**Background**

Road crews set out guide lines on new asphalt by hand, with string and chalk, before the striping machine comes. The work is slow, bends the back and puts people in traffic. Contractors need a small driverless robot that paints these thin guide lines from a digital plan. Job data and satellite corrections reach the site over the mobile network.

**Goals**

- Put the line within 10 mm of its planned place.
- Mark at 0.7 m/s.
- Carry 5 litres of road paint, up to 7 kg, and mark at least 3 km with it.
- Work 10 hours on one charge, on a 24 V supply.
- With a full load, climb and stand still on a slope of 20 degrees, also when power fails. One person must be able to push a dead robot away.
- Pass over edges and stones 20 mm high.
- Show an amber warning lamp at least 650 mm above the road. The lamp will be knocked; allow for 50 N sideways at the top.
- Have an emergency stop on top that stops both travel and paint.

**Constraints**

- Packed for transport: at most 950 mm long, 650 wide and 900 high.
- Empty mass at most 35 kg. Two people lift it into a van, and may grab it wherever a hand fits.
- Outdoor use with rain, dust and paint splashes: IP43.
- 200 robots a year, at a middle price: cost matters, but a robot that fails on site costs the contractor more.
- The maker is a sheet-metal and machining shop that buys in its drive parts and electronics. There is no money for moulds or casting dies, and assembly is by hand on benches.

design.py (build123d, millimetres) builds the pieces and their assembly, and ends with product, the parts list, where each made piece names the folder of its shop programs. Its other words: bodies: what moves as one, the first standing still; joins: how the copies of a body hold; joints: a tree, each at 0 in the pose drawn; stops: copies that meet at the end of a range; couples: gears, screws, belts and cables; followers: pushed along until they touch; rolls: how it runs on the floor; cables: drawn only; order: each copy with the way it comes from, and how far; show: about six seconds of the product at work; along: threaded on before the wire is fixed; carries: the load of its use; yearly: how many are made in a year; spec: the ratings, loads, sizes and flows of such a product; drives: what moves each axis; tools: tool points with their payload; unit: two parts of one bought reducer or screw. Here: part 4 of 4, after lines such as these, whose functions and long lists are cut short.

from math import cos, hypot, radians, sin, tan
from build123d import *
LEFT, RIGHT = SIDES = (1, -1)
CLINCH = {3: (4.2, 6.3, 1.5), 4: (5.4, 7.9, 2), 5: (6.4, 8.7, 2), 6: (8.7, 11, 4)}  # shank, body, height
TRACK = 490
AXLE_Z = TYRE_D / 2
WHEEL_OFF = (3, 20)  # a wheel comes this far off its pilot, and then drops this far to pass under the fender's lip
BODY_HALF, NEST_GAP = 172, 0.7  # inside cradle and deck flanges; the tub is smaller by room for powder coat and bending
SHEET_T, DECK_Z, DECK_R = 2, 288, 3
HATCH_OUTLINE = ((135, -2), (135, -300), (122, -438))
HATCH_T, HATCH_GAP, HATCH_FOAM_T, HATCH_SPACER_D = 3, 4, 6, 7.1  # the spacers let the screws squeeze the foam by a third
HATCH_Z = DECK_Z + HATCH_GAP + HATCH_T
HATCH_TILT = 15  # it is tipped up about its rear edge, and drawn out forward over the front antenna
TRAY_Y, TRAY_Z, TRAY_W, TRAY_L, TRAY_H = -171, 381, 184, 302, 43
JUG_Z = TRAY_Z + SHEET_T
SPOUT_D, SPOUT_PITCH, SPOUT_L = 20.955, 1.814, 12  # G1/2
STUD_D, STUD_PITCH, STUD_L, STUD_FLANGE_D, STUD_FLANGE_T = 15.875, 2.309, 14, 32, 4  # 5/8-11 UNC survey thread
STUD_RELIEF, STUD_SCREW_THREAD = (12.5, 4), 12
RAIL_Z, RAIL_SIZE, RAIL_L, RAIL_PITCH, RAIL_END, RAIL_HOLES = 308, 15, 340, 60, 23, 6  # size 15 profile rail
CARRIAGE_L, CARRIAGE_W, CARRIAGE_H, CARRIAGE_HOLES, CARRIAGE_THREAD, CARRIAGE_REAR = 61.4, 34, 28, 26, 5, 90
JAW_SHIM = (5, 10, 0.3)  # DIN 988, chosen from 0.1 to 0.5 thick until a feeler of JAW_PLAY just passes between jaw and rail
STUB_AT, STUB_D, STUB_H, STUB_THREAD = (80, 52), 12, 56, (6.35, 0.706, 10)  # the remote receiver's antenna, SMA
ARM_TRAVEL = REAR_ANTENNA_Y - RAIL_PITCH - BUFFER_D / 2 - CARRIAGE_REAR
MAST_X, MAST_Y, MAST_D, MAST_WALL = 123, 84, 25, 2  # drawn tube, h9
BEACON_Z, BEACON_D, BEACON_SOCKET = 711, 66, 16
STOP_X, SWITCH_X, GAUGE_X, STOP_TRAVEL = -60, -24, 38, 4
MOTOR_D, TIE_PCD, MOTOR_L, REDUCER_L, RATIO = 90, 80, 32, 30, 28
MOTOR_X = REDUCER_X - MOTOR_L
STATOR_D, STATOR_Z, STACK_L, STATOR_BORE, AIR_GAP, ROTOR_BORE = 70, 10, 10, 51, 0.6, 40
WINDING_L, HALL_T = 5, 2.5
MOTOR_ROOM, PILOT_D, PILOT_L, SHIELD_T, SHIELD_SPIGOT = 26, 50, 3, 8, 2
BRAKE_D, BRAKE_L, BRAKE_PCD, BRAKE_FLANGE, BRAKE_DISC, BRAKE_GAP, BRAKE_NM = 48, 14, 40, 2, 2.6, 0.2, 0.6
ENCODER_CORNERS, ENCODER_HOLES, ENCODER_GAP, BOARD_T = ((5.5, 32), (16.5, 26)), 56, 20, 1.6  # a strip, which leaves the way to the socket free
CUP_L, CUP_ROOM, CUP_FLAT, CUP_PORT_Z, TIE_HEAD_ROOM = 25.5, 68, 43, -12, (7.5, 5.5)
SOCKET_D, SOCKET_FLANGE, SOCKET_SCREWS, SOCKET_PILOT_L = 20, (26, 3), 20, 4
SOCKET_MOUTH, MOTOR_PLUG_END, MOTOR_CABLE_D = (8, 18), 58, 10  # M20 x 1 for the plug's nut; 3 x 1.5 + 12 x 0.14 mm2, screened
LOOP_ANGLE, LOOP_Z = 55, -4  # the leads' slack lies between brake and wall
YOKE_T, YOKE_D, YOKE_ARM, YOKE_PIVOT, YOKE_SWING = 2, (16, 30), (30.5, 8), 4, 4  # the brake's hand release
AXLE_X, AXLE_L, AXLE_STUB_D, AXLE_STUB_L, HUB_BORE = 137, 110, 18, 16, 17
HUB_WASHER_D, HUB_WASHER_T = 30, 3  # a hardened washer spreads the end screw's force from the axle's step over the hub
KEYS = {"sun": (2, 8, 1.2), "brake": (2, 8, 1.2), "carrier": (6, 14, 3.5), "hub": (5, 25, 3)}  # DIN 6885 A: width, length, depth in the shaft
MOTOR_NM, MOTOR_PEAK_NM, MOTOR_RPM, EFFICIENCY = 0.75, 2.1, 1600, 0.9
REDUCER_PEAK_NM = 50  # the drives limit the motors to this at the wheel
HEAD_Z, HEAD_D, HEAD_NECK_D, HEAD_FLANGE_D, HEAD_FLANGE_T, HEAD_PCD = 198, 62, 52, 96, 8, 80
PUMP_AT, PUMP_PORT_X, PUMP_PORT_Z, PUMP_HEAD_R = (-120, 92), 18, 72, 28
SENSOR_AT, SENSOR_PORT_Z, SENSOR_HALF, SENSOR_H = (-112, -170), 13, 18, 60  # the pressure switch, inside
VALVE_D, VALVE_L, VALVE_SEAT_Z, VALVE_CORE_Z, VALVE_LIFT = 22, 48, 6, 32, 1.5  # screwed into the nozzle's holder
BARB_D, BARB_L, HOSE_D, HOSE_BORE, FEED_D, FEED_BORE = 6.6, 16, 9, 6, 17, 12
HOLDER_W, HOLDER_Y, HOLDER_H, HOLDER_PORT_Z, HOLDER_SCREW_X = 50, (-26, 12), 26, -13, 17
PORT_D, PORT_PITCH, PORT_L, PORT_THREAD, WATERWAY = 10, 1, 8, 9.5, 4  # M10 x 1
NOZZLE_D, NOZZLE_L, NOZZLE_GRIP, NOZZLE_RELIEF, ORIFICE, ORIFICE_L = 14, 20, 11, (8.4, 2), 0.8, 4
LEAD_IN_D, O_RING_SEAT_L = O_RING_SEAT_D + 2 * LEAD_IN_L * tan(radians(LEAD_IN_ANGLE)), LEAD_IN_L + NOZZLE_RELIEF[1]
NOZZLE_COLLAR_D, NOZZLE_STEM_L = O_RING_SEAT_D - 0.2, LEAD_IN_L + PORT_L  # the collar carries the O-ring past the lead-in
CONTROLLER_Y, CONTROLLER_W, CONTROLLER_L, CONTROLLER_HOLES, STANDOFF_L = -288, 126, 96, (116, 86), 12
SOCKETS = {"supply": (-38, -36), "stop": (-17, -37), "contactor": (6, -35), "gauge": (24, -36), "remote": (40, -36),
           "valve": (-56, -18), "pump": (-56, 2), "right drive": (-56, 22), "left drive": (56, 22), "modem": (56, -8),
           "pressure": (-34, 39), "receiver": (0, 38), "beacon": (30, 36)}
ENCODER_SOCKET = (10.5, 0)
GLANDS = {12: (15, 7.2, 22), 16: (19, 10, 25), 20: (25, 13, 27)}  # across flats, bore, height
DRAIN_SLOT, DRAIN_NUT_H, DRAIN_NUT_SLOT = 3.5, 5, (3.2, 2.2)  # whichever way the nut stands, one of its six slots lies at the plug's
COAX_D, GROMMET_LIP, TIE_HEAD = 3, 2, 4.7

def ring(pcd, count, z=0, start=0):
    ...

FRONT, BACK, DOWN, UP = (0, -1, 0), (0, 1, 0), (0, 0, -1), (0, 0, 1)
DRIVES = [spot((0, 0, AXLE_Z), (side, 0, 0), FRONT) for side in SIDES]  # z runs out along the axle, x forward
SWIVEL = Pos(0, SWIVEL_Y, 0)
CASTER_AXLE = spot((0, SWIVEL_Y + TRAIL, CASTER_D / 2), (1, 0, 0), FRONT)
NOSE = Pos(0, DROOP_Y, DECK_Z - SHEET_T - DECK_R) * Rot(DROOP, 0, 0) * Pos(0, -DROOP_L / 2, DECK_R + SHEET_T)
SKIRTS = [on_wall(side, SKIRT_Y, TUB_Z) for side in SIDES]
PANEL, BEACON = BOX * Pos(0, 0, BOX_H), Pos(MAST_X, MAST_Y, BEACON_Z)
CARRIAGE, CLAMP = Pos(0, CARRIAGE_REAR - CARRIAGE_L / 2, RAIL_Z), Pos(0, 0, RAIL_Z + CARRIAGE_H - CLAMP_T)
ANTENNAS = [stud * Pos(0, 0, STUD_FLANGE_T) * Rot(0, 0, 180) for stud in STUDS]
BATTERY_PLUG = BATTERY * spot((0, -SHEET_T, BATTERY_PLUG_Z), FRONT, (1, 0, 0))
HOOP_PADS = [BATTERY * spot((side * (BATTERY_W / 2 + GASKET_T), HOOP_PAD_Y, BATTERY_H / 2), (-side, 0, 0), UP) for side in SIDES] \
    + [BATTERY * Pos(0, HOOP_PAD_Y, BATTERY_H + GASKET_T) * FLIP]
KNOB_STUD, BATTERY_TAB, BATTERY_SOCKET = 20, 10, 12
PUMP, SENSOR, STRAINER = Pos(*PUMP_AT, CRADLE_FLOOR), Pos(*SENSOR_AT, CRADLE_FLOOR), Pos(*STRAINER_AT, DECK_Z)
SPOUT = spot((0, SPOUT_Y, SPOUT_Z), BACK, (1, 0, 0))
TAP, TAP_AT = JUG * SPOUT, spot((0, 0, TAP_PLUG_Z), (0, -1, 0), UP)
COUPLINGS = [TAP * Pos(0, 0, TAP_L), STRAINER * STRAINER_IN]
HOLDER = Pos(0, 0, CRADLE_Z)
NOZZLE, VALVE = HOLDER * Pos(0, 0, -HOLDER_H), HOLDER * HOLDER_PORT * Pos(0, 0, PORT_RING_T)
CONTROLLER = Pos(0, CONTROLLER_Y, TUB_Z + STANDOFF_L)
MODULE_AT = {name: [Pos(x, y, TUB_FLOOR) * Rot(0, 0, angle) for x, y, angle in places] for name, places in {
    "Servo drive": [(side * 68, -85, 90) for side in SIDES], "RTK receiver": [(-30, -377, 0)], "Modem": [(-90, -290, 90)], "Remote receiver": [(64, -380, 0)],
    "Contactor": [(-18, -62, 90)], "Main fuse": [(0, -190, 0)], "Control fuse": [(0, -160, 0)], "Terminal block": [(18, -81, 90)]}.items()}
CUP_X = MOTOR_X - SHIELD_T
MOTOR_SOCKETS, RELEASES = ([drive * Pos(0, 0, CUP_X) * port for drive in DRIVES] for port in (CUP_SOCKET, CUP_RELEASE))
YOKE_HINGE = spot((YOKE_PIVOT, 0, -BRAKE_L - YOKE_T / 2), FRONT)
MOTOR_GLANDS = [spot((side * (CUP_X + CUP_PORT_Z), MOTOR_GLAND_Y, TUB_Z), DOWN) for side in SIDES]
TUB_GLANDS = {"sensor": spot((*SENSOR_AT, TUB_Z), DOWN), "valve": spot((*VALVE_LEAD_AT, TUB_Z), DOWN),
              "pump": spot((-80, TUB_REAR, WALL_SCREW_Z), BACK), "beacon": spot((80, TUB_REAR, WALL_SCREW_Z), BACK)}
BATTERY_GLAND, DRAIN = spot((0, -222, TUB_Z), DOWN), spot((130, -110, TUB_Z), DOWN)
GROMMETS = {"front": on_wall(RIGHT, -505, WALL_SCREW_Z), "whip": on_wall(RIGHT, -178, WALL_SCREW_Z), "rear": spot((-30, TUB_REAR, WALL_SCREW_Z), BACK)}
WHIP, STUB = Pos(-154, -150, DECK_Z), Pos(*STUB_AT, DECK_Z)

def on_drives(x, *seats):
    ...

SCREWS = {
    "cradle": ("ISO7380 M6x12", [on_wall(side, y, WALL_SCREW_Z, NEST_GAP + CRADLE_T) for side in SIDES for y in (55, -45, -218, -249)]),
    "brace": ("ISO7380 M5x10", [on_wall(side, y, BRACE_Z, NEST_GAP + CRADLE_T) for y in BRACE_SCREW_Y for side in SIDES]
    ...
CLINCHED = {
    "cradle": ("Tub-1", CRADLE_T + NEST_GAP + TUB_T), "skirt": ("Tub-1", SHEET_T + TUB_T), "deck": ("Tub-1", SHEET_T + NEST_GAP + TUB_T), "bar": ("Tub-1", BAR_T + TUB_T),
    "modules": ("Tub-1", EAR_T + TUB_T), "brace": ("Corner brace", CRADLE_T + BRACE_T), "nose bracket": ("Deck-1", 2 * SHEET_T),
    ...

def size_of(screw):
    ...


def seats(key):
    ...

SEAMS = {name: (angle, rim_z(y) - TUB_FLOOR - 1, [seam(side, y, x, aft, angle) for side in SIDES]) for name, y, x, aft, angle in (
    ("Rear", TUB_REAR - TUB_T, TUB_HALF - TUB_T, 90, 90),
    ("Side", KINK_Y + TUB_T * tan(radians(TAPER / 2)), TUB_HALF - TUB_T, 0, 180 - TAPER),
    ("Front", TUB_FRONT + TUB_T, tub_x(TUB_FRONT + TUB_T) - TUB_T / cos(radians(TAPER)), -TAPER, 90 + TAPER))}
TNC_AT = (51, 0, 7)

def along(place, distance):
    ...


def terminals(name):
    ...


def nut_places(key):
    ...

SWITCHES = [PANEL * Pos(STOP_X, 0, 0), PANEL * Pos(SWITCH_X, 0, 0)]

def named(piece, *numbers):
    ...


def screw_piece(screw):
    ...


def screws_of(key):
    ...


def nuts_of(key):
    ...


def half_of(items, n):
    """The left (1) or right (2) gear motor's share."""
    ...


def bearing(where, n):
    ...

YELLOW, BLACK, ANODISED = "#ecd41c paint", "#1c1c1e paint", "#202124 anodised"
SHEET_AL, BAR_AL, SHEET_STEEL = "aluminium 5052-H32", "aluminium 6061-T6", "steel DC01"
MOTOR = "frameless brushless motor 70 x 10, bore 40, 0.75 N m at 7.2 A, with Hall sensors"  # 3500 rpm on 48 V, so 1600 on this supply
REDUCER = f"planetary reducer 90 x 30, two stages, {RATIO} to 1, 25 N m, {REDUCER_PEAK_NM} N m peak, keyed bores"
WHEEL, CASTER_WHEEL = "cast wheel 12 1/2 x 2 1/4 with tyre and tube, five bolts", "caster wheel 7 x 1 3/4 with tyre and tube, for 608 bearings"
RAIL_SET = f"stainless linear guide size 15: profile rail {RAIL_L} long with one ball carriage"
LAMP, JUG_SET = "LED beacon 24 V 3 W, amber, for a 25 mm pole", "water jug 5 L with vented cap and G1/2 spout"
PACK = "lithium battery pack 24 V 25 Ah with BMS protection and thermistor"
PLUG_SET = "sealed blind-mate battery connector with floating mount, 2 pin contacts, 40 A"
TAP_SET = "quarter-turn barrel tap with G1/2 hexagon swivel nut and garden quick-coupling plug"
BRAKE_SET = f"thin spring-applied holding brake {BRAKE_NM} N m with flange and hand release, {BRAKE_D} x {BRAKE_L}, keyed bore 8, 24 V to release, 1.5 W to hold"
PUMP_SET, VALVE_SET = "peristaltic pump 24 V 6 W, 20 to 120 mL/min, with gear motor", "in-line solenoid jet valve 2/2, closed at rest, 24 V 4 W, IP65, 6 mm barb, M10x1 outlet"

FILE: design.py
STOP_SET, SWITCH_SET = "latching emergency stop button for a 16 mm hole, twist release, 2 NC, 24 V 5 A", "rotary main switch 16 mm, off and on, 24 V 5 A"


def made(folder, material, finish, **more):
    return {"folder": folder, "material": material, "finish": finish, **more}


def bought(name, material, finish, grams, *threads, **more):
    return {"bought": name, "material": material, "finish": finish, "grams": grams, **({"threads": list(threads)} if threads else {}), **more}


def thread(male, d, pitch, start, end):
    return {"male": male, "d": d, "pitch": pitch, "from": list(start), "to": list(end)}


PIECES = {
    "Cradle": made("cradle", SHEET_AL, BLACK),
    "Corner brace": made("corner_brace", SHEET_AL, "aluminium"),
    "Tail skid": made("tail_skid", "mild steel S235", BLACK),
    "Tub": made("tub", SHEET_AL, BLACK),
    "Deck": made("deck", "structural steel S355", YELLOW),
    "Hatch": made("hatch", SHEET_AL, YELLOW),
    "Deck gasket": made("deck_gasket", "foam", "black rubber"),
    "Hatch gasket": made("gasket", "foam", "black rubber"),
    "Box gasket": made("box_gasket", "foam", "black rubber"),
    "Left skirt": made("left_skirt", SHEET_AL, BLACK),
    "Right skirt": made("right_skirt", SHEET_AL, BLACK),
    "Nose bar": made("nose_bar", BAR_AL, "#d4d6d8 paint"),
    "Nose handle": made("nose_handle", BAR_AL, "#d4d6d8 paint"),
    "Rear guard": made("rear_guard", "aluminium 6063-T6", BLACK),
    "Guard pad": made("guard_pad", SHEET_AL, "aluminium"),
    "Mast seat": made("mast_seat", BAR_AL, "aluminium"),
    "Tray support": made("tray_support", SHEET_AL, BLACK),
    "Tray": made("tray", SHEET_AL, YELLOW),
    "Control box": made("control_box", "PA12", "#202022 plastic"),
    "Nose bracket": made("nose_bracket", SHEET_STEEL, YELLOW),
    "Arm bracket": made("arm_bracket", "mild steel S235", YELLOW),
    "Clamp block": made("clamp_block", BAR_AL, "aluminium"),
    "Clamp jaw": made("clamp_jaw", BAR_AL, "aluminium"),
    "Clamp pad": made("clamp_pad", "brass C360", "brass"),
    "Knob flange": made("knob_flange", "mild steel S235", BLACK),
    "Antenna stud": made("antenna_stud", "stainless steel 303", "stainless steel", threads=[thread(True, STUD_D, STUD_PITCH, (0, 0, STUD_FLANGE_T + STUD_RELIEF[1]), (0, 0, STUD_FLANGE_T + STUD_L))]),
    "Mast foot": made("mast_foot", BAR_AL, ANODISED),
    "Mast": made("mast", "aluminium 6063-T6", ANODISED),
    "Axle block": made("axle_block", BAR_AL, ANODISED),
    "Axle": made("axle", "steel C45", "zinc steel"),
    "Motor housing": made("motor_housing", BAR_AL, ANODISED),
    "Rotor shaft": made("rotor_shaft", "stainless steel 303", "stainless steel"),
    "End shield": made("end_shield", BAR_AL, ANODISED),
    "Encoder board": made("encoder_board", "FR4", "green"),
    "Motor cover": made("motor_cover", BAR_AL, ANODISED),
    "Release key": made("release_key", "acetal (POM)", "black plastic"),
    "Wheel hub": made("wheel_hub", BAR_AL, ANODISED),
    "Caster head": made("caster_head", BAR_AL, ANODISED),
    "Caster stem": made("caster_stem", "steel C45", "zinc steel"),
    "Fork crown": made("fork_crown", "mild steel S235", BLACK),
    "Fork leg": made("fork_leg", "mild steel S235", BLACK),
    "Nozzle holder": made("nozzle_holder", "brass C360", "brass"),
    "Nozzle": made("nozzle", "stainless steel 303", "stainless steel", threads=[thread(True, PORT_D, PORT_PITCH, (0, 0, O_RING_SEAT_L), (0, 0, NOZZLE_STEM_L))]),
    "Battery hoop": made("battery_hoop", SHEET_AL, BLACK),
    "Hoop pad": made("hoop_pad", "foam", "black rubber"),
    "Controller board": made("controller_board", "FR4", "green"),
    "Rail": bought(RAIL_SET, "stainless steel 420", "stainless steel", round(1.45 * RAIL_L)),
    "Carriage": bought(RAIL_SET, "stainless steel 420", "stainless steel", 180, *[thread(False, 4, 0.7, at.position, along(at, -CARRIAGE_THREAD)) for at in ring(CARRIAGE_HOLES * 2 ** 0.5, 4, CARRIAGE_H, 45)]),
    "Jaw shim": bought("shim ring DIN 988, {} x {} x {}".format(*JAW_SHIM), "spring steel", "bright steel", 0.14),
    **{f"{name} seam sealer": bought(f"polyurethane seam sealant, one bead in a corner of {angle} degrees", "polyurethane sealant", "grey rubber", grams)
       for (name, (angle, *_)), grams in zip(SEAMS.items(), (1.4, 3.2, 1.5))},
    "Rail buffer": bought("rubber stop 10 x 10 with a steel bush M4, 7 deep", "rubber NR", "black rubber", 2, thread(False, 4, 0.7, (0, 0, 0), (0, 0, 7))),
    "Star knob": bought("star knob 32, M6x20 stud with locking patch, DIN 6336", "PA6", "#23407a plastic", 14, thread(True, 6, 1, (0, 0, 0), (0, 0, -KNOB_STUD))),
    "Antenna": bought("GNSS survey antenna 150, 5/8-11 UNC, TNC socket", "ASA", "white plastic", 380, thread(False, STUD_D, STUD_PITCH, (0, 0, 0), (0, 0, STUD_L + 3))),
    "Whip antenna": bought("whip antenna for 4G with magnet base", "steel and ABS", "black plastic", 35),
    "Stub antenna": bought("stub antenna 2.4 GHz, sealed, with SMA bulkhead foot", "TPU", "black plastic", 9, thread(True, *STUB_THREAD[:2], (0, 0, 0), (0, 0, -STUB_THREAD[2]))),
    "Stub antenna nut": bought("SMA bulkhead nut 1/4-36, 9 across flats", "brass", "nickel", 0.6, thread(False, *STUB_THREAD[:2], (0, 0, 0), (0, 0, 2))),
    "Beacon base": bought(LAMP, "PC", "black plastic", 85),
    "Beacon lens": bought(LAMP, "PC", "#f07c10 plastic", 35),
    "Beacon cap": bought(LAMP, "PC", "black plastic", 18),
    **{f"{where} bearing {part}": {"bought": f"BEARING {size}"} for where, size in (("Axle", 6004), ("Motor", 608), ("Swivel", 6004), ("Stem", 6002), ("Caster", 608)) for part in ("inner", "outer")},
    "Axle seal": bought("rotary shaft seal 20 x 35 x 7, type AS, nbr", "rubber NBR", "black rubber", 10),
    "Wave washer": bought("wave spring washer for bearing 608, 21.6 x 17.8 x 0.3, 30 N", "spring steel", "bright steel", 0.3, flexible=True),
    "Hatch spacer": {"bought": f"STANDOFF M4x{SHEET_T + HATCH_GAP}"},
    **{f"{key.title()} key": bought(f"parallel key {w} x {w} x {length} to DIN 6885, form A", "steel C45", "steel", round(w * w * length * 0.0075, 1)) for key, (w, length, _) in KEYS.items()},
    "Reducer ring": bought(REDUCER, "alloy steel", "blackened steel", 640),
    "Reducer carrier": bought(REDUCER, "alloy steel", "steel", 270),
    "Reducer sun": bought(REDUCER, "alloy steel", "steel", 8),
    "Stator": bought(MOTOR, "laminated silicon steel", "steel", 89),
    "Windings": bought(MOTOR, "copper, potted", "copper", 103),
    "Hall board": bought(MOTOR, "glass-epoxy board", "green", 3),
    "Rotor": bought(MOTOR, "steel ring with neodymium magnets", "nickel", 72),
    "Brake": bought(BRAKE_SET, "mild steel S235", "zinc steel", 125),
    "Brake disc": bought(BRAKE_SET, "steel hub with friction disc", "#4a4038 plastic", 10),
    "Brake yoke": bought(BRAKE_SET, "mild steel S235", "zinc steel", 7),
    "Release O-ring": {"bought": "ORING 5.5x1.5", "material": "rubber EPDM"},
    "Release clip": {"bought": "DIN6799 6"},
    "Motor socket": bought("hybrid motor flange socket M20, keyed, 3 contacts of 25 A and 12 for signals, IP67", "brass and PA6", "nickel", 30,
                           thread(True, SOCKET_D, 1, (0, 0, SOCKET_MOUTH[1]), (0, 0, SOCKET_MOUTH[0] - 1))),
    "Motor plug": bought("hybrid motor cable plug M20 with swivel nut, keyed, 3 contacts of 25 A and 12 for signals, IP67", "PA6 and brass", "black plastic", 35,
                         thread(False, SOCKET_D, 1, (0, 0, SOCKET_MOUTH[0]), (0, 0, SOCKET_MOUTH[1] + 0.5))),
    "Encoder magnet": bought("diametric encoder magnet 6 x 2.5", "neodymium", "nickel", 0.5),
    "Encoder spacer": bought(f"aluminium spacer sleeve 3.2 x 6 x {ENCODER_GAP}", "aluminium", "aluminium", 1.1),
    "Hub washer": bought(f"hardened washer 300 HV, {HUB_BORE} x {HUB_WASHER_D} x {HUB_WASHER_T}", "steel C45", "zinc steel", 11),
    "Axle washer": bought("hardened thick washer DIN 6340 for M8, 23 x 4", "steel C45", "zinc steel", 11),
    "Rim": bought(WHEEL, "aluminium A356", "#26272a paint", 640),
    "Tyre": bought(WHEEL, "rubber NR", "#38393b rubber", 720),
    "Caster rim": bought(CASTER_WHEEL, "PA6-GF30", "#26272a plastic", 150),
    "Caster tyre": bought(CASTER_WHEEL, "rubber NR", "#444547 rubber", 290),
    "Stem washer": bought("hardened thick washer 10.5 x 20 x 4", "steel C45", "zinc steel", 7),
    "Stem nut": {"bought": "ISO7040 M10"},
    "Caster axle nut": {"bought": "ISO7040 M8"},
    "Dust cap": bought("press-in conical grease cap for a 32 bore, flange 42, with hexagon", "stainless steel 304", "stainless steel", 32),
    "Hub spacer": bought("steel spacer sleeve 8.2 x 12 x 26", "mild steel S235", "zinc steel", 12),
    "Side spacer": bought("steel spacer sleeve 8.2 x 12 x 8", "mild steel S235", "zinc steel", 4),
    "Jug": bought(JUG_SET, "HDPE", "#7cc8ec plastic", 330, thread(True, SPOUT_D, SPOUT_PITCH, along(SPOUT, SPOUT_L), SPOUT.position)),
    "Jug cap": bought(JUG_SET, "PP", "#bfe4f4 plastic", 55),
    "Hose coupling": bought("garden quick coupling for 12 mm hose, with clamp nut", "acetal (POM)", "#55585c plastic", 24),
    "Jug tap": bought(TAP_SET, "acetal (POM)", "#55585c plastic", 26, thread(False, SPOUT_D, SPOUT_PITCH, (0, 0, 1), (0, 0, SPOUT_L))),
    "Jug tap lever": bought(TAP_SET, "acetal (POM)", "#c8281e plastic", 6),
    "Strainer": bought("line strainer 80 mesh, quick-coupling inlet, 6 mm barb", "PP", "white plastic", 55),
    "Pump": bought(PUMP_SET, "PA6-GF30", "black plastic", 230),
    "Pump rotor": bought(PUMP_SET, "stainless steel 304", "steel", 70),
    "Pressure switch": bought("in-line diaphragm pressure switch 24 V 2 A, opens at 1 bar, with a 0 to 3 V pressure output, 6 mm barbs", "acetal (POM)", "#2670b0 plastic", 75),

    "Paint valve": bought(VALVE_SET, "stainless steel 430", "stainless steel", 85, thread(True, PORT_D, PORT_PITCH, (0, 0, 0), (0, 0, -PORT_L))),
    "Valve plunger": bought(VALVE_SET, "stainless steel 430", "steel", 9),
    "Nozzle O-ring": {"bought": "ORING 8x1.5", "material": "rubber EPDM"},
    "Sealing ring": bought("flat sealing ring DIN 7603 10 x 14 x 1, copper, for M10", "copper, annealed", "copper", 0.6),
    "Feed hose": bought("braided hose 12 x 17", "rubber EPDM", "#b8705c rubber", 51, tube=FEED_D),
    "Suction hose": bought("silicone hose 6 x 9", "silicone", "#e8e6dc rubber", 11, tube=HOSE_D),
    **{f"{name} hose": bought(f"braided silicone hose 6 x 9, 8 bar, {name.lower()} line", "silicone", "#e8e6dc rubber", grams, tube=HOSE_D) for name, grams in (("Pressure", 18), ("Nozzle", 13))},
    "Hose clip": bought("ear hose clamp 9 mm", "stainless steel 304", "stainless steel", 1),
    "Battery case": bought(PACK, "ABS", "#1f3f78 plastic", 560),
    "Battery cells": bought(PACK, "lithium cells 21700 in holders", "#4f9a78 plastic", 2750),
    "Battery guard board": bought(PACK, "glass-epoxy board with heat sink", "green", 90),
    "Battery handle": bought(PACK, "ABS", "#4f9a32 plastic", 220),
    "Battery bush": bought(PACK, "stainless steel 304", "stainless steel", 8),
    "Battery plug": bought(PLUG_SET, "PA6", "black plastic", 28),
    "Plug collar": bought(PLUG_SET, "stainless steel 304", "stainless steel", 1.5),
    "Plug O-ring": {"bought": "ORING 17x2", "material": "rubber EPDM"},
    "Standoff": {"bought": f"STANDOFF M3x{STANDOFF_L}"},
    "Servo drive": bought("three-phase servo drive 24 V, 10 A, 25 A peak, CAN, encoder and Hall inputs, torque-off input and brake output", "aluminium", ANODISED, 190),
    "RTK receiver": bought("dual-antenna RTK GNSS receiver 5 V 2 W", "aluminium", "aluminium", 150),
    "Modem": bought("4G modem 5 V 2 W, serial", "aluminium", "#3a4a66 paint", 70),
    "Remote receiver": bought("remote control receiver 2.4 GHz 5 V 0.3 W", "ABS", "black plastic", 10),
    "Contactor": bought("DC contactor 24 V coil 2 W, 50 A, normally open, with auxiliary contact", "PBT-GF30", "black plastic", 75),
    **{f"{name} fuse": bought(f"fuse holder with {amps} A blade fuse", "PA6", "#c0281e plastic", 22) for name, amps in (("Main", 40), ("Control", 5))},
    "Terminal block": bought("power distribution terminal block, two bars of 4 and 3 ways, 60 A", "PA6", "grey plastic", 60),
    "Stop button": bought(STOP_SET, "PA6", "black plastic", 12, thread(True, 16, 1, (0, 0, 0), (0, 0, -10))),
    "Stop button head": bought(STOP_SET, "PC", "#c8281e plastic", 7),
    "Main switch": bought(SWITCH_SET, "PA6", "black plastic", 12, thread(True, 16, 1, (0, 0, 0), (0, 0, -10))),
    "Main switch knob": bought(SWITCH_SET, "PC", "#1f9a58 plastic", 3),
    "Switch nut": bought("ring nut M16 x 1 for panel switches", "PA6", "black plastic", 1, thread(False, 16, 1, (0, 0, 0), (0, 0, 4))),
    "Battery gauge": bought("snap-in battery gauge 24 V 0.2 W, 62 x 32, with sealing lip", "ABS", "#303438 plastic", 22),
    **{f"{size} gland": bought(f"cable gland M{d} x 1.5, nylon, IP68, {insert} insert", "PA6", "black plastic", d / 2, thread(True, d, 1.5, (0, 0, 0), (0, 0, -8)))
       for size, d, insert in (("Small", 12, "one-hole"), ("Large", 16, "two-hole"), ("Motor", 20, "one-hole"))},
    **{f"{size} gland nut": bought(f"hex lock nut M{d}x1.5, {GLANDS[d][0]} across flats, 2.8 high", "brass", "nickel", 2, thread(False, d, 1.5, (0, 0, 0), (0, 0, 2.8))) for size, d in (("Small", 12), ("Large", 16), ("Motor", 20))},
    "Breather drain": bought("breather drain plug M12 x 1.5, nylon, IP66", "PA6", "black plastic", 3, thread(True, 12, 1.5, (0, 0, 0), (0, 0, -8))),
    "Drain nut": bought(f"castellated lock nut M12x1.5 for drain plugs, 17 across flats, {DRAIN_NUT_H} high", "brass", "nickel", 4, thread(False, 12, 1.5, (0, 0, 0), (0, 0, DRAIN_NUT_H))),
    "Grommet": bought("rubber grommet, blind, for a 12 mm hole, 12 x 8, 3 mm panel", "rubber EPDM", "black rubber", 1, flexible=True),
    "Cradle grommet": bought("rubber grommet, blind, for a 12 mm hole, 12 x 8, 4 mm panel", "rubber EPDM", "black rubber", 1, flexible=True),
    "Cable tie": bought("UV-proof nylon cable tie, 2.5 wide, drawn tight on a 3 mm cable", "PA6", "black plastic", 0.3),
    "Hand remote": bought("hand remote with two sticks", "ABS", "#c4c6c6 plastic", 240, prop=True),
    "Phone": bought("mobile phone", "glass and plastic", "#2c343e plastic", 200, prop=True),
    **{screw_piece(screw): {"bought": screw, "finish": "stainless steel"} for screw, _ in SCREWS.values()},
    **{f"Clinch nut M{d}": {"bought": f"CLINCH M{d}"} for d in CLINCH},
    "Knob clinch nut": {"bought": "CLINCH M6"},
}

# What moves, and what holds

SIDE_NAMES = {1: "left", 2: "right"}
BODIES = {"frame": ["Cradle-1"]}
JOINS = [["Hatch gasket-1", "Deck-1", "glue"], ["Deck gasket-1", "Deck-1", "glue"], ["Whip antenna-1", "Deck-1", "magnet"], ["Mast-1", "Mast foot-1", "clamp"], ["Jug-1", "Tray-1", "rests"],
         ["Hand remote-1", "Hatch-1", "rests"], ["Hand remote-1", "Deck-1", "rests"], ["Phone-1", "Hatch-1", "rests"], ["Phone-1", "Deck-1", "rests"],
         ["Hose coupling-1", "Jug tap-1", "snap"], ["Hose coupling-2", "Strainer-1", "snap"], ["Feed hose-1", "Hose coupling-1", "clamp"], ["Feed hose-1", "Hose coupling-2", "clamp"],
         ["Battery gauge-1", "Control box-1", "snap"], ["Battery cells-1", "Battery case-1", "glue"], ["Battery guard board-1", "Battery case-1", "glue"],
         ["Dust cap-1", "Caster head-1", "press"], ["Knob clinch nut-1", "Cradle-1", "press"], ["Cradle grommet-1", "Cradle-1", "snap"],
         ["Swivel bearing inner-1", "Caster stem-1", "press"], ["Swivel bearing outer-1", "Caster head-1", "press"], ["Stem bearing inner-1", "Caster stem-1", "press"]]
HATCH_SPACERS = named("Hatch spacer", *range(1, len(seats("hatch")) + 1))
JOINS += [[copy, "Deck-1", "press"] for copy in HATCH_SPACERS]
JOINS += [[copy, "Tub-1", "press"] for copy in named("Standoff", 1, 2, 3, 4)] + [[copy, "Tub-1", "snap"] for copy in named("Grommet", 1, 2, 3)]
JOINS += [[nut, f"{sheet}-{k % 2 + 1}" if sheet in PIECES else sheet, "press"] for key, (sheet, _) in CLINCHED.items() for k, nut in enumerate(nuts_of(key))]
SEALERS, HOOP_PAD_COPIES = [copy for name in SEAMS for copy in named(f"{name} seam sealer", 1, 2)], named("Hoop pad", 1, 2, 3)
JOINS += [[copy, "Tub-1", "glue"] for copy in SEALERS] + [[copy, "Battery hoop-1", "glue"] for copy in HOOP_PAD_COPIES]
HOSE_JOINTS = [("Suction hose-1", "Strainer-1"), ("Suction hose-1", "Pump-1"), ("Pressure hose-1", "Pump-1"), ("Pressure hose-1", "Pressure switch-1"),
               ("Nozzle hose-1", "Pressure switch-1"), ("Nozzle hose-1", "Paint valve-1")]
for n, (hose, port) in enumerate(HOSE_JOINTS, 1):
    JOINS += [[hose, port, "press"], [f"Hose clip-{n}", hose, "clamp"]]
for n, side in SIDE_NAMES.items():
    both = (2 * n - 1, 2 * n)
    BODIES[f"{side} wheel"] = [f"{piece}-{n}" for piece in ("Axle", "Carrier key", "Hub key", "Reducer carrier", "Hub washer", "Wheel hub", "Axle washer", "Rim", "Tyre")] \
        + named("Axle bearing inner", *both) + half_of(screws_of("axle end"), n) + half_of(screws_of("wheel"), n)
    BODIES[f"{side} rotor"] = [f"{piece}-{n}" for piece in ("Rotor shaft", "Rotor", "Encoder magnet", "Sun key", "Reducer sun", "Brake key", "Brake disc")] + named("Motor bearing inner", *both)
    BODIES[f"{side} release"], BODIES[f"{side} yoke"] = [f"Release {piece}-{n}" for piece in ("key", "O-ring", "clip")], [f"Brake yoke-{n}"]
    JOINS += [[f"{a}-{n}", f"{b}-{n}", how] for a, b, how in (("Stator", "Motor housing", "glue"), ("Rotor", "Rotor shaft", "glue"), ("Encoder magnet", "Rotor shaft", "glue"),
                                                              ("Axle seal", "Axle block", "press"), ("Release clip", "Release key", "snap"))]
    JOINS += [[f"Motor bearing outer-{both[0]}", f"Motor housing-{n}", "press"]]
    for k in both:
        JOINS += [[f"Axle bearing inner-{k}", f"Axle-{n}", "press"], [f"Axle bearing outer-{k}", f"Axle block-{n}", "press"],
                  [f"Motor bearing inner-{k}", f"Rotor shaft-{n}", "press"]]
    JOINS += [[f"Caster bearing outer-{n}", "Caster rim-1", "press"], [f"Fork leg-{n}", "Fork crown-1", "weld"]]  # a MIG fillet along the crown
BODIES["caster fork"] = ["Caster stem-1", "Fork crown-1", *named("Fork leg", 1, 2), "Stem washer-1", "Stem nut-1", "Hub spacer-1", "Caster axle nut-1", *named("Side spacer", 1, 2),
                         "Swivel bearing inner-1", "Stem bearing inner-1", *named("Caster bearing inner", 1, 2), *screws_of("fork"), *screws_of("caster axle")]
BODIES["caster wheel"] = ["Caster rim-1", "Caster tyre-1", *named("Caster bearing outer", 1, 2)]
BODIES["antenna arm"] = ["Rail-1", "Antenna stud-2", "Antenna-2", *named("Rail buffer", 1, 2), *screws_of("rear buffer"), *screws_of("front buffer"), *screws_of("rear stud")]
BODIES.update({"pump rotor": ["Pump rotor-1"], "valve plunger": ["Valve plunger-1"], "stop head": ["Stop button head-1"], "switch knob": ["Main switch knob-1"],
               "tap lever": ["Jug tap lever-1"]})


def joint(name, kind, moves, at, axis, on="frame", **more):
    return {"name": name, "type": kind, "on": on, "moves": moves, "at": list(at.position), "axis": list(axis), **more}


# Order of assembly

def way(place, sign=1):
    return [round(sign * v, 6) for v in Plane(place).z_dir]


def put(*names, come=UP, travel=40, **more):
    return {"put": list(names), "from": list(come), "travel": travel, **more}


def put_by(names, *path, **more):
    return {"put": names, "path": [list(move) for move in path], **more}


def group(name, *steps):
    return {"group": name, "steps": list(steps)}


def along_axes(names, places, travel, sign=1):
    """One step for each direction that the copies come from."""
    steps = {}
    for name, place in zip(names, places):
        steps.setdefault(tuple(way(place, sign)), []).append(name)
    return [put(*batch, come=come, travel=travel) for come, batch in steps.items()]


def screw_in(*keys, n=None):
    share = lambda items: half_of(items, n) if n else items
    return [step for key in keys for step in along_axes(share(screws_of(key)), share(seats(key)), size_of(SCREWS[key][0])[1] + 4)]


def press_nuts(sheet):
    return [step for key in CLINCHED if CLINCHED[key][0] == sheet for step in along_axes(nuts_of(key), nut_places(key), 6)]


BLOCK_OUT = AXLE_X + AXLE_L - BODY_HALF + 5  # a gear motor moves in this far to draw its axle out of the cradle's wall


def gear_motor(n):
    out, back, one = way(DRIVES[n - 1]), way(DRIVES[n - 1], -1), lambda *pieces: [f"{piece}-{n}" for piece in pieces]
    inboard = lambda *names: put(*names, come=back, travel=130)
    return [
        group(f"rotor {n}", put(*one("Rotor shaft")), inboard(*one("Rotor")), inboard(*bearing("Motor", 2 * n)), inboard(*one("Encoder magnet"))),
        group(f"shield {n}", put(*one("End shield")), put(*one("Wave washer"), come=out)),
        group(f"motor {n}", put(*one("Motor housing")), inboard(*bearing("Motor", 2 * n - 1)), inboard(*one("Stator", "Windings", "Hall board")),
              inboard(f"@rotor {n}"), inboard(f"@shield {n}"), put(*one("Sun key"), come=FRONT, travel=60), put_by(one("Brake key"), (0, -5, 0), [30 * v for v in back])),
        group(f"release {n}", put(*one("Release key")), put(*one("Release O-ring"), come=FRONT, travel=20)),
        group(f"gear motor {n}", put(*one("Axle block")), inboard(*bearing("Axle", 2 * n - 1)), inboard(*one("Axle")), inboard(*bearing("Axle", 2 * n)),
              put_by(one("Carrier key"), (0, -5, 0), [30 * v for v in back]), put(*one("Axle seal"), come=out, travel=80), inboard(*one("Reducer ring", "Reducer carrier", "Reducer sun")), inboard(f"@motor {n}"), *screw_in("tie", n=n),
              put(f"@release {n}", come=BACK, travel=25), inboard(*one("Release clip")), inboard(*one("Brake", "Brake disc", "Brake yoke")), *screw_in("brake", n=n),
              put(*one("Motor socket"), come=FRONT), *screw_in("socket", n=n), inboard(*named("Encoder spacer", 2 * n - 1, 2 * n)), inboard(*one("Encoder board")), *screw_in("encoder", n=n),
              inboard(*one("Motor cover")), *screw_in("cover", n=n)),
        put_by([f"@gear motor {n}"], [BLOCK_OUT * v for v in back], (0, 0, 220)), *screw_in("block", n=n), put(*one("Motor plug"), come=FRONT, travel=15)]


def wheel(n):
    out = way(DRIVES[n - 1])
    return [put(f"Hub washer-{n}", come=out), put(f"Hub key-{n}", come=FRONT, travel=20), put(f"Wheel hub-{n}", come=out), put(f"Axle washer-{n}", come=out), *screw_in("axle end", n=n),
            put_by([f"Rim-{n}", f"Tyre-{n}"], [WHEEL_OFF[0] * v for v in out], (0, 0, -WHEEL_OFF[1]), [70 * v for v in out]), *screw_in("wheel", n=n)]


def hose(name, *clips):
    """A hose is pushed on its barbs, and its ear clamps are slid along it and pinched"""
    return [{"put": [name], "in_place": "threaded"}, {"put": named("Hose clip", *clips), "in_place": "opened"}][:2 if clips else 1]


ACROSS = way(CASTER_AXLE)
ORDER = [
    put("Cradle-1"), *press_nuts("Cradle-1"), put("Knob clinch nut-1", come=DOWN, travel=6), put("Cradle grommet-1", travel=12),
    *[step for n in (1, 2) for step in (group(f"brace {n}", put(f"Corner brace-{n}"), *along_axes(nuts_of("brace")[n - 1::2], nut_places("brace")[n - 1::2], 6)), put(f"@brace {n}"))],
    *screw_in("brace"),
    put(*named("Tail skid", 1, 2), come=DOWN), *screw_in("tail skid"),
    group("nozzle", put("Nozzle-1"), put("Nozzle O-ring-1", travel=12)),
    group("jet", put("Nozzle holder-1"), put("Sealing ring-1", come=FRONT), put("Paint valve-1", "Valve plunger-1", come=FRONT), put("@nozzle", come=DOWN, travel=12)),
    put("@jet", come=DOWN, travel=15), *screw_in("holder"),
    *gear_motor(1), *gear_motor(2),
    put("Pump-1", "Pump rotor-1", travel=200), put("Pressure switch-1", travel=200), *screw_in("pump", "sensor"),
    group("hoop", put("Battery hoop-1"), *press_nuts("Battery hoop-1"), *along_axes(HOOP_PAD_COPIES, HOOP_PADS, 10),
          put("Battery plug-1", *named("Plug collar", 1, 2), come=FRONT), *screw_in("plug"), put("Plug O-ring-1", come=BACK, travel=20)),
    put("@hoop", travel=200), *screw_in("hoop"), *hose("Pressure hose-1", 3, 4), *hose("Nozzle hose-1", 5, 6),
    group("caster wheel", put("Caster rim-1", "Caster tyre-1"), put(*bearing("Caster", 1), come=ACROSS), put("Hub spacer-1", come=way(CASTER_AXLE, -1), travel=50),
          put(*bearing("Caster", 2), come=way(CASTER_AXLE, -1))),
    group("fork", put("Fork crown-1"), put(*named("Fork leg", 1, 2), come=DOWN)),
    group("caster", put("Caster head-1"), put(*bearing("Swivel", 1), come=DOWN), put("Caster stem-1", come=DOWN, travel=110), put(*bearing("Stem", 1)),
          put("Stem washer-1"), put("Stem nut-1"), put("@fork", come=DOWN), *screw_in("fork"), put("@caster wheel", come=BACK, travel=170),
          put(*named("Side spacer", 1, 2), come=BACK, travel=110), *screw_in("caster axle"), put("Caster axle nut-1", come=way(CASTER_AXLE, -1), travel=20)),
    *[group(f"pad {n}", put(f"Guard pad-{n}"), put(nut, come=FRONT, travel=6)) for n, nut in enumerate(nuts_of("pad"), 1)],
    group("tub", put("Tub-1"), *press_nuts("Tub-1"), put(*named("Standoff", 1, 2, 3, 4), come=DOWN, travel=15), {"put": SEALERS, "in_place": "poured"},
          *along_axes(named("Small gland", *range(1, len(TUB_GLANDS) + 1)), TUB_GLANDS.values(), 12),
          *along_axes(named("Small gland nut", *range(1, len(TUB_GLANDS) + 1)), TUB_GLANDS.values(), 12, -1),
          put("Breather drain-1", "Large gland-1", *named("Motor gland", 1, 2), come=DOWN, travel=12), put("Drain nut-1", "Large gland nut-1", *named("Motor gland nut", 1, 2)),
          *along_axes(named("Grommet", 1, 2, 3), GROMMETS.values(), 12),
          put("Nose bar-1", come=FRONT), *screw_in("bar"), put("Nose handle-1", come=FRONT), *screw_in("handle"),
          put("@pad 1", come=FRONT), put("@pad 2", come=FRONT), *screw_in("pad"), put("Rear guard-1", come=BACK), *screw_in("guard"), put("Mast seat-1"), *screw_in("mast seat"),
          put("@caster", come=DOWN, travel=80), *screw_in("head"),
          put(*[f"{name}-{k + 1}" for name, places in MODULE_AT.items() for k in range(len(places))], travel=70), *screw_in("modules"),
          put("Controller board-1", travel=70), *screw_in("controller"), {"put": named("Cable tie", 1, 2, 3), "in_place": "tied"}),
    put("@tub", travel=280), *screw_in("cradle"),
    put("Left skirt-1", come=way(SKIRTS[0])), put("Right skirt-1", come=way(SKIRTS[1])), *screw_in("skirt"),
    group("deck", put("Deck-1"), *press_nuts("Deck-1"), put(*HATCH_SPACERS, come=DOWN, travel=8), put("Deck gasket-1", come=DOWN), put("Hatch gasket-1"),
          put("Stub antenna-1"), put("Stub antenna nut-1", come=DOWN, travel=12)),
    put("@deck", travel=80), *screw_in("head top", "deck"), put("Dust cap-1"), *wheel(1), *wheel(2),
    group("nose bracket", put("Nose bracket-1"), put("Antenna stud-1", come=way(NOSE)), *screw_in("front stud")),
    put("@nose bracket", come=way(NOSE)), *screw_in("nose bracket"), put("Antenna-1", come=way(NOSE)),
    group("arm bracket", put("Arm bracket-1"), put("Clamp block-1", come=DOWN), *screw_in("clamp block")),
    group("jaw", put("Clamp jaw-1"), put(*named("Jaw shim", 1, 2))),
    group("arm", put("Rail-1", "Carriage-1"), put("Rail buffer-1"), put("Antenna stud-2"), *screw_in("rear buffer", "rear stud"), put("Rail buffer-2", come=DOWN), *screw_in("front buffer"),
          put("Clamp pad-1"), put("@arm bracket", travel=70), *screw_in("carriage"), put("@jaw", come=DOWN), put("Knob flange-1"), *screw_in("jaw"), put("Star knob-1")),
    put("@arm", travel=80), *screw_in("arm bracket"), put("Antenna-2"),
    put("Mast foot-1"), *screw_in("foot"), put("Mast-1", travel=70), *screw_in("foot clamp"), put("Beacon base-1", "Beacon lens-1", "Beacon cap-1"), *screw_in("beacon"),
    put("Strainer-1"), *screw_in("strainer"), *hose("Suction hose-1", 1, 2),
    group("control box", put("Control box-1"), put("Stop button-1", "Stop button head-1"), put("Main switch-1", "Main switch knob-1"),
          put(*named("Switch nut", 1, 2), come=DOWN), put("Battery gauge-1"), put("Box gasket-1", come=DOWN)),
    *[group(f"support {n}", put(f"Tray support-{n}"), put(*nuts_of("tray")[n - 1::2], come=DOWN, travel=6)) for n in (1, 2)],
    group("hatch", put("Hatch-1"), *press_nuts("Hatch-1"), put("@control box"), *screw_in("box"), put("@support 1"), put("@support 2"), *screw_in("support"), put("Tray-1"), *screw_in("tray")),
    # The hatch goes on last, with its tray, as it comes off for service: arm and antennas stay on
    put_by(["@hatch"], (0, -70, 70 * tan(radians(HATCH_TILT))), (0, 0, 150), turn={"at": [0, HATCH_OUTLINE[0][1], HATCH_Z - HATCH_T], "axis": [-1, 0, 0], "angle": HATCH_TILT}),
    *screw_in("hatch"),
    group("jug", put("Jug-1", "Jug cap-1"), put("Jug tap-1", "Jug tap lever-1", come=BACK, travel=36)), put("@jug", travel=60),
    *along_axes(named("Hose coupling", 1, 2), COUPLINGS, 36), *hose("Feed hose-1"),
    put("Battery case-1", "Battery cells-1", "Battery guard board-1", "Battery handle-1", "Battery bush-1", come=BACK, travel=350), put_by(["Star knob-2"], (0, 0, KNOB_STUD + 4), (0, 80, 0)),
    put("Whip antenna-1"), put_by(["Hand remote-1"], (-6, 0, 20), (-110, 0, 90)), put("Phone-1"),
]


# Cables

def cable(d, finish, *corners):
    """A cable on the frame, along straight runs, with bends of three diameters' radius."""
    points = [Vector(c) for c in corners]
    runs = [(b - a).normalized() for a, b in zip(points, points[1:])]
    through = [(points[0], runs[0])]
    for corner, before, after in zip(points[1:], runs, runs[1:]):
        lead = 3.2 * d * tan(radians(before.get_angle(after)) / 2)
        through += [(corner - before * lead, before), (corner + after * lead, after)]
    through.append((points[-1], runs[-1]))
    return {"d": d, "finish": finish, "through": [["frame", list(p), list(to)] for p, to in through]}


def hanging(d, finish, *marks):
    """The free length of a cable, through (body, point, direction) marks."""
    return {"d": d, "finish": finish, "through": [[body, list(p), list(to)] for body, p, to in marks]}


def terminal(name, k, n=1):
    return (MODULE_AT[name][n - 1] * terminals(name)[k]).position


def socket(name):
    return (CONTROLLER * Pos(*SOCKETS[name], BOARD_T)).position


def over(z, *points):
    """From the first point straight to the level z, across at that level, and straight to the last."""
    return [points[0], *[(Vector(p).X, Vector(p).Y, z) for p in points], points[-1]]


def motor_leads(n):
    """Phases and the leads of Hall sensors and brake each lie in a loop, which lets the socket be drawn 40 out of its hole; the encoder's lead is plugged at its board.
    One hybrid cable runs from the motor's plug to the drive."""
    cup, pins, entry = DRIVES[n - 1] * Pos(0, 0, CUP_X), CUP_FLAT - SOCKET_PILOT_L, MOTOR_GLANDS[n - 1].position
    windings = SHIELD_T + STATOR_Z - WINDING_L

    def mark(x, y, z, to, angle=0):
        at = cup * Rot(0, 0, angle)
        return "frame", (at * Pos(x, y, z)).position, (at * Pos(to)).position - at.position

    def looped(d, finish, r, side, pin, *start):
        bend, angle = 3.2 * d, side * LOOP_ANGLE
        z = LOOP_Z - 2 * bend
        return hanging(d, finish, *start, mark(r, 0, LOOP_Z, (0, side, 0), angle), mark(r, side * bend, LOOP_Z - bend, DOWN, angle), mark(r, 0, z, (0, -side, 0), angle),
                       mark(r, 0, z, (0, -side, 0), side * 28), mark(pins, pin, z, (1, 0, 0)))

    def through_shield(d, r, y, side):
        return [mark(r, y, windings, DOWN), mark(r, y, LOOP_Z + 3.2 * d, DOWN), mark(r, 0, LOOP_Z, (0, side, 0), side * 18)]

    return [*[looped(2, f"{colour} rubber", r, -1, pin, *through_shield(2, r, -1, -1)) for colour, r, pin in (("yellow", 26.8, 0), ("green", 29, -2.2), ("blue", 31.2, -4.4))],
            looped(1.4, GREY, 31.2, 1, 6.5, *through_shield(1.4, 30, 2, 1)),
            looped(1.6, RED, 29, 1, 4.3, mark(BRAKE_D / 2 - 0.5, 0, LOOP_Z, (1, 0, 0), 18), mark(29, 0, LOOP_Z, BACK, 32)),
            hanging(1.6, GREY, mark(ENCODER_SOCKET[0] + 3, 0, 1.5 - ENCODER_GAP, (1, 0, 0)), mark(pins, 2.2, -17, (1, 0, 0))),
            cable(MOTOR_CABLE_D, DARK, along(MOTOR_SOCKETS[n - 1], MOTOR_PLUG_END), (entry.X, entry.Y, AXLE_Z), *over(284, entry, terminal("Servo drive", 0, n))[1:])]


RED, DARK, GREY, COPPER = "red rubber", "black rubber", "grey rubber", "#c89070 rubber"
PLUG_BACK, BATTERY_ENTRY = along(BATTERY_PLUG, 18), BATTERY_GLAND.position
PUMP_TOP, SENSOR_TOP, VALVE_SIDE = along(PUMP, PUMP_PORT_Z + 16), along(SENSOR, SENSOR_H), (VALVE * Pos(-VALVE_D / 2, 0, VALVE_L - 10)).position
VALVE_ENTRY = TUB_GLANDS["valve"].position
FRONT_TNC, REAR_TNC = [antenna * Pos(*TNC_AT) for antenna in ANTENNAS]
on_nose = lambda *p: (NOSE * Pos(*p)).position
under = lambda at, dx=0: along(at, -28) + (dx, 0, 0)

# Rails: 24 V from the pack (25 Ah) through the 40 A main fuse to the terminal block. From there
#   24 V drives, 15 A, 40 A for seconds: contactor, then 4 mm2 to each servo drive (10 A, 25 A peak; the motors take 7.2 A, 20 A peak);
#   24 V control, 1.2 A: 5 A control fuse, 1 mm2 to the main switch, then the controller's own 3 A fuse;
#   24 V stop circuit, 0.6 A: from the controller through the stop button's first contact to contactor coil, pump and valve, and through
#     the controller's precharge switch and 15 ohm resistor past the contactor; that switch is on only until the contactor has closed;
#   24 V enable, 20 mA: through the stop button's second contact and the controller's enable switch to the torque-off input of both drives;
#   5 V, 1 A, from the controller's converter: receiver, modem, remote receiver, gate driver; 3.3 V, 0.2 A: processor, inertial sensor, CAN.
# Each motor, its brake, and with 5 V its Hall sensors and encoder board: the servo drive of that side, by one hybrid cable. Drives: the controller, by CAN.
# Contactor coil, pump, valve, beacon: the controller's four low-side switches. The contactor's auxiliary contact tells it of a welded main contact.
# The pressure switch lies in the pump's supply and stops it at 1 bar; by its output the controller meters the jet, and finds a blocked nozzle or an empty jug.
# All six switches rest off, so a fault, a lost CAN link or the watchdog's reset leaves the drives unfed and disabled, as the stop button does.
# The brakes close at once, so the speed in reverse keeps the robot upright: 0.4 m/s at most, and 0.15 m/s where the inertial sensor finds over 10 degrees of slope.
# Stopped from that on 20 degrees, the nose lifts by about 3 degrees; the tail skids catch a robot that tips further.
# The drives ramp at 0.3 m/s2 and keep a wheel's peak to 50 N m, and the controller takes their torque back as soon as the nose rises.
# The leads of the control box lie in loops, so that the hatch can be lifted before they are unplugged.
CABLES = [
    *[cable(4, colour, PLUG_BACK + (dx, 0, 0), (dx, BATTERY_ENTRY.Y, PLUG_BACK.Z), *over(z, BATTERY_ENTRY + (dx, 0, 0), end)[1:])
      for dx, z, colour, end in ((2.2, 264, RED, terminal("Main fuse", 1)), (-2.2, 271, DARK, terminal("Terminal block", 0)))],
    cable(4, RED, *over(277, terminal("Main fuse", 0), terminal("Terminal block", 4))),
    cable(4, RED, *over(269, terminal("Terminal block", 6), terminal("Contactor", 3))),
    *[cable(4, RED, *over(272, terminal("Contactor", n), terminal("Servo drive", 3, n))) for n in SIDE_NAMES],
    *[cable(4, DARK, *over(267, terminal("Terminal block", 4 - n), terminal("Servo drive", 2, n))) for n in SIDE_NAMES],
    cable(4, RED, *over(262, terminal("Terminal block", 5), (36, -72, 0), (36, -135, 0), terminal("Control fuse", 1))),
    cable(2.5, RED, *over(259, terminal("Control fuse", 0), (-40, -185, 0), (-26, -300, 0), under(SWITCHES[1], -3))),
    cable(2.5, RED, *over(263, under(SWITCHES[1], 3), (-21, -400, 0), (-112, -400, 0), (-112, -340, 0), socket("supply") + (2.5, 0, 0))),
    cable(2.5, DARK, *over(255, terminal("Terminal block", 1), (-24, -135, 0), (-46, -200, 0), socket("supply") - (2.5, 0, 0))),
    cable(3.5, GREY, *over(268, under(SWITCHES[0]), (-46, -215, 0), (-14, -215, 0), socket("stop"))),
    cable(3.5, GREY, *over(273, socket("contactor"), (-22, -240, 0), terminal("Contactor", 0))),
    cable(3, GREY, *over(266, along(PANEL * Pos(GAUGE_X, 0, 0), -16), (120, -345, 0), (120, -280, 0), (30, -285, 0), socket("gauge"))),
    *[cable(3.5, GREY, *over(263, socket(f"{side} drive"), (SIDES[n - 1] * 50, -125, 0), terminal("Servo drive", 1, n))) for n, side in SIDE_NAMES.items()],
    cable(3.5, GREY, *over(276, socket("receiver"), (-4, -345, 0), terminal("RTK receiver", 1))),
    cable(3, GREY, *over(263, socket("modem"), terminal("Modem", 1))),
    cable(2.5, GREY, *over(258, socket("remote"), terminal("Remote receiver", 0))),
    cable(2, COPPER, *over(261, terminal("Remote receiver", 1), (108, -345, 0), (112, -20, 0), along(STUB, -STUB_THREAD[2]))),
    *motor_leads(1), *motor_leads(2),
    cable(4, DARK, *over(268, SENSOR_TOP, socket("pressure"))),
    cable(4, DARK, VALVE_SIDE, VALVE_SIDE - (34, 0, 0), (VALVE_ENTRY.X, VALVE_ENTRY.Y + 70, VALVE_SIDE.Z), (VALVE_ENTRY.X, VALVE_ENTRY.Y, VALVE_SIDE.Z),
          *over(273, VALVE_ENTRY, (-76, -290, 0), socket("valve"))[1:]),
    cable(4, DARK, PUMP_TOP, PUMP_TOP + (0, 0, 24), (-80, 124, 205), along(TUB_GLANDS["pump"], 46), along(TUB_GLANDS["pump"], -40),
          *over(257, (-100, -10, 0), (-100, -180, 0), socket("pump"))[1:]),
    cable(4, DARK, along(BEACON, BEACON_SOCKET + 6), (MAST_X, MAST_Y, 250), (MAST_X - 8, 124, 232), along(TUB_GLANDS["beacon"], 46), along(TUB_GLANDS["beacon"], -40),
          *over(257, (100, -10, 0), (100, -180, 0), socket("beacon"))[1:]),

    cable(COAX_D, DARK, FRONT_TNC.position, on_nose(-TNC_AT[0], 0, 5), on_nose(-82, -12, 2), on_nose(-143, -21, 2), (-148, -528, 262), along(GROMMETS["front"], 14),
          along(GROMMETS["front"], -30), *over(270, (-70, -440, 0), terminal("RTK receiver", 2))[1:]),
    # The rear antenna's lead: first the length that hangs from the arm, then the length that lies in the tub
    hanging(COAX_D, COPPER, ("antenna arm", REAR_TNC.position, DOWN), ("antenna arm", REAR_TNC.position + (4, -40, -70), (0.06, -0.8, -0.6)),
            ("frame", (-34, 135, 238), (0.05, -0.98, 0.17)), ("frame", along(GROMMETS["rear"], GROMMET_LIP), FRONT)),
    cable(COAX_D, COPPER, along(GROMMETS["rear"], GROMMET_LIP), along(GROMMETS["rear"], -30),
          *over(272, (-60, 20, 0), (-145, 0, 0), (-145, -200, 0), (-125, -370, 0), terminal("RTK receiver", 0))[1:]),
    cable(COAX_D, DARK, WHIP.position + (-14, 0, 3), WHIP.position + (-32, -6, 3), (-188, -168, 262), along(GROMMETS["whip"], 16), along(GROMMETS["whip"], -26),
          *over(262, (-128, -240, 0), terminal("Modem", 0))[1:]),
]

PAYLOAD_KG = 7  # the jug's paint
WHEEL_DRIVE = {"rated": MOTOR_NM * RATIO * EFFICIENCY, "peak": min(round(MOTOR_PEAK_NM * RATIO * EFFICIENCY), REDUCER_PEAK_NM), "speed": MOTOR_RPM * 6 / RATIO, "brake": True}

product = {
    "name": "Road pre-marking robot",
    "yearly": 200,
    "pieces": PIECES,
    "bodies": BODIES,
    "joins": JOINS,
    "joints": [
        *[joint(f"{side} {part}", "hinge", f"{side} {part}", DRIVES[n - 1] * Pos(0, 0, x), (1, 0, 0)) for n, side in SIDE_NAMES.items() for part, x in (("wheel", TRACK / 2), ("rotor", MOTOR_X))],
        joint("caster swivel", "hinge", "caster fork", SWIVEL * Pos(0, 0, HEAD_Z), UP),
        joint("caster wheel", "hinge", "caster wheel", CASTER_AXLE, (1, 0, 0), on="caster fork"),
        joint("antenna arm", "slide", "antenna arm", CARRIAGE, BACK, range=[-ARM_TRAVEL, 0], holds_by=["Clamp pad-1", "Rail-1"]),
        *[joint(f"{side} brake release", "hinge", f"{side} release", RELEASES[n - 1], BACK, holds_by=[f"Release O-ring-{n}", f"End shield-{n}"]) for n, side in SIDE_NAMES.items()],
        *[joint(f"{side} brake yoke", "hinge", f"{side} yoke", at, way(at), range=[0, YOKE_SWING]) for side, at in zip(SIDE_NAMES.values(), on_drives(CUP_X, YOKE_HINGE))],
        joint("pump", "hinge", "pump rotor", PUMP, UP),
        joint("paint valve", "slide", "valve plunger", VALVE, FRONT, range=[-VALVE_LIFT, 0]),
        joint("jug tap", "hinge", "tap lever", TAP * TAP_AT, UP, range=[0, 90], holds_by=["Jug tap lever-1", "Jug tap-1"]),
        joint("stop button", "slide", "stop head", SWITCHES[0], DOWN, range=[0, STOP_TRAVEL], holds_by=["Stop button head-1", "Stop button-1"]),
        joint("main switch", "hinge", "switch knob", SWITCHES[1], UP, range=[-90, 0], holds_by=["Main switch knob-1", "Main switch-1"]),
    ],
    "stops": [{"joint": "antenna arm", "at": 0, "between": ["Rail buffer-2", "Clamp jaw-1"]},
              {"joint": "antenna arm", "at": -ARM_TRAVEL, "between": ["Rail buffer-1", "Carriage-1"]}],
    "followers": [{"joint": f"{side} brake yoke", "between": [f"Brake yoke-{n}", f"Release key-{n}"], "toward": -1} for n, side in SIDE_NAMES.items()],
    "couples": [{"follows": f"{side} rotor", "drive": f"{side} wheel", "ratio": RATIO, "between": [f"Reducer sun-{n}", f"Reducer carrier-{n}"], "unit": True} for n, side in SIDE_NAMES.items()],
    "drives": [*[{"joint": f"{side} wheel", "by": [f"Stator-{n}", f"Rotor-{n}"], **WHEEL_DRIVE} for n, side in SIDE_NAMES.items()],
               {"joint": "pump", "by": ["Pump-1", "Pump rotor-1"], "rated": 0.25, "peak": 0.5, "speed": 600},
               {"joint": "paint valve", "by": ["Paint valve-1", "Valve plunger-1"], "rated": 8, "peak": 8, "speed": 75}],
    "rolls": {"along": list(FRONT), "wheels": [["left wheel", "Tyre-1"], ["right wheel", "Tyre-2"], ["caster wheel", "Caster tyre-1"]]},
    "tools": [{"on": "Tray-1", "at": [0, TRAY_Y, JUG_Z + 50], "payload_kg": PAYLOAD_KG}],
    "carries": [{"on": ["Tray-1"], "newtons": 10 * PAYLOAD_KG}],
    "cables": CABLES,
    "order": ORDER,
    "show": [
        {"light": True, "move": {"antenna arm": -ARM_TRAVEL / 2, "paint valve": -VALVE_LIFT}, "seconds": 0.4},
        {"move": {"antenna arm": 0, "paint valve": 0}, "seconds": 0.4},
        {"move": {"roll": 1050, "pump": 900}, "seconds": 1.5, "steady": True},
        {"move": {"paint valve": -VALVE_LIFT, "caster swivel": 180}, "seconds": 0.7},
        {"move": {"roll": 0}, "seconds": 2.7, "steady": True},
        {"move": {"caster swivel": 360}, "seconds": 0.6},
    ],
    "spec": {
        "grams": 29000,
        "size": [558, 980, 808], "volts": 24, "watts": 48, "run_hours": 10, "ip": 43,
        "flows": [{"of": "water", "bar": 1, "in": list(along(TAP, 2)), "out": list(along(HOLDER, 0.5 - HOLDER_H - NOZZLE_L)),
                   "open": {valve: 0}, "shut": {valve: shut}, "bore": ORIFICE} for valve, shut in (("paint valve", -VALVE_LIFT), ("jug tap", 90))],
    },
}
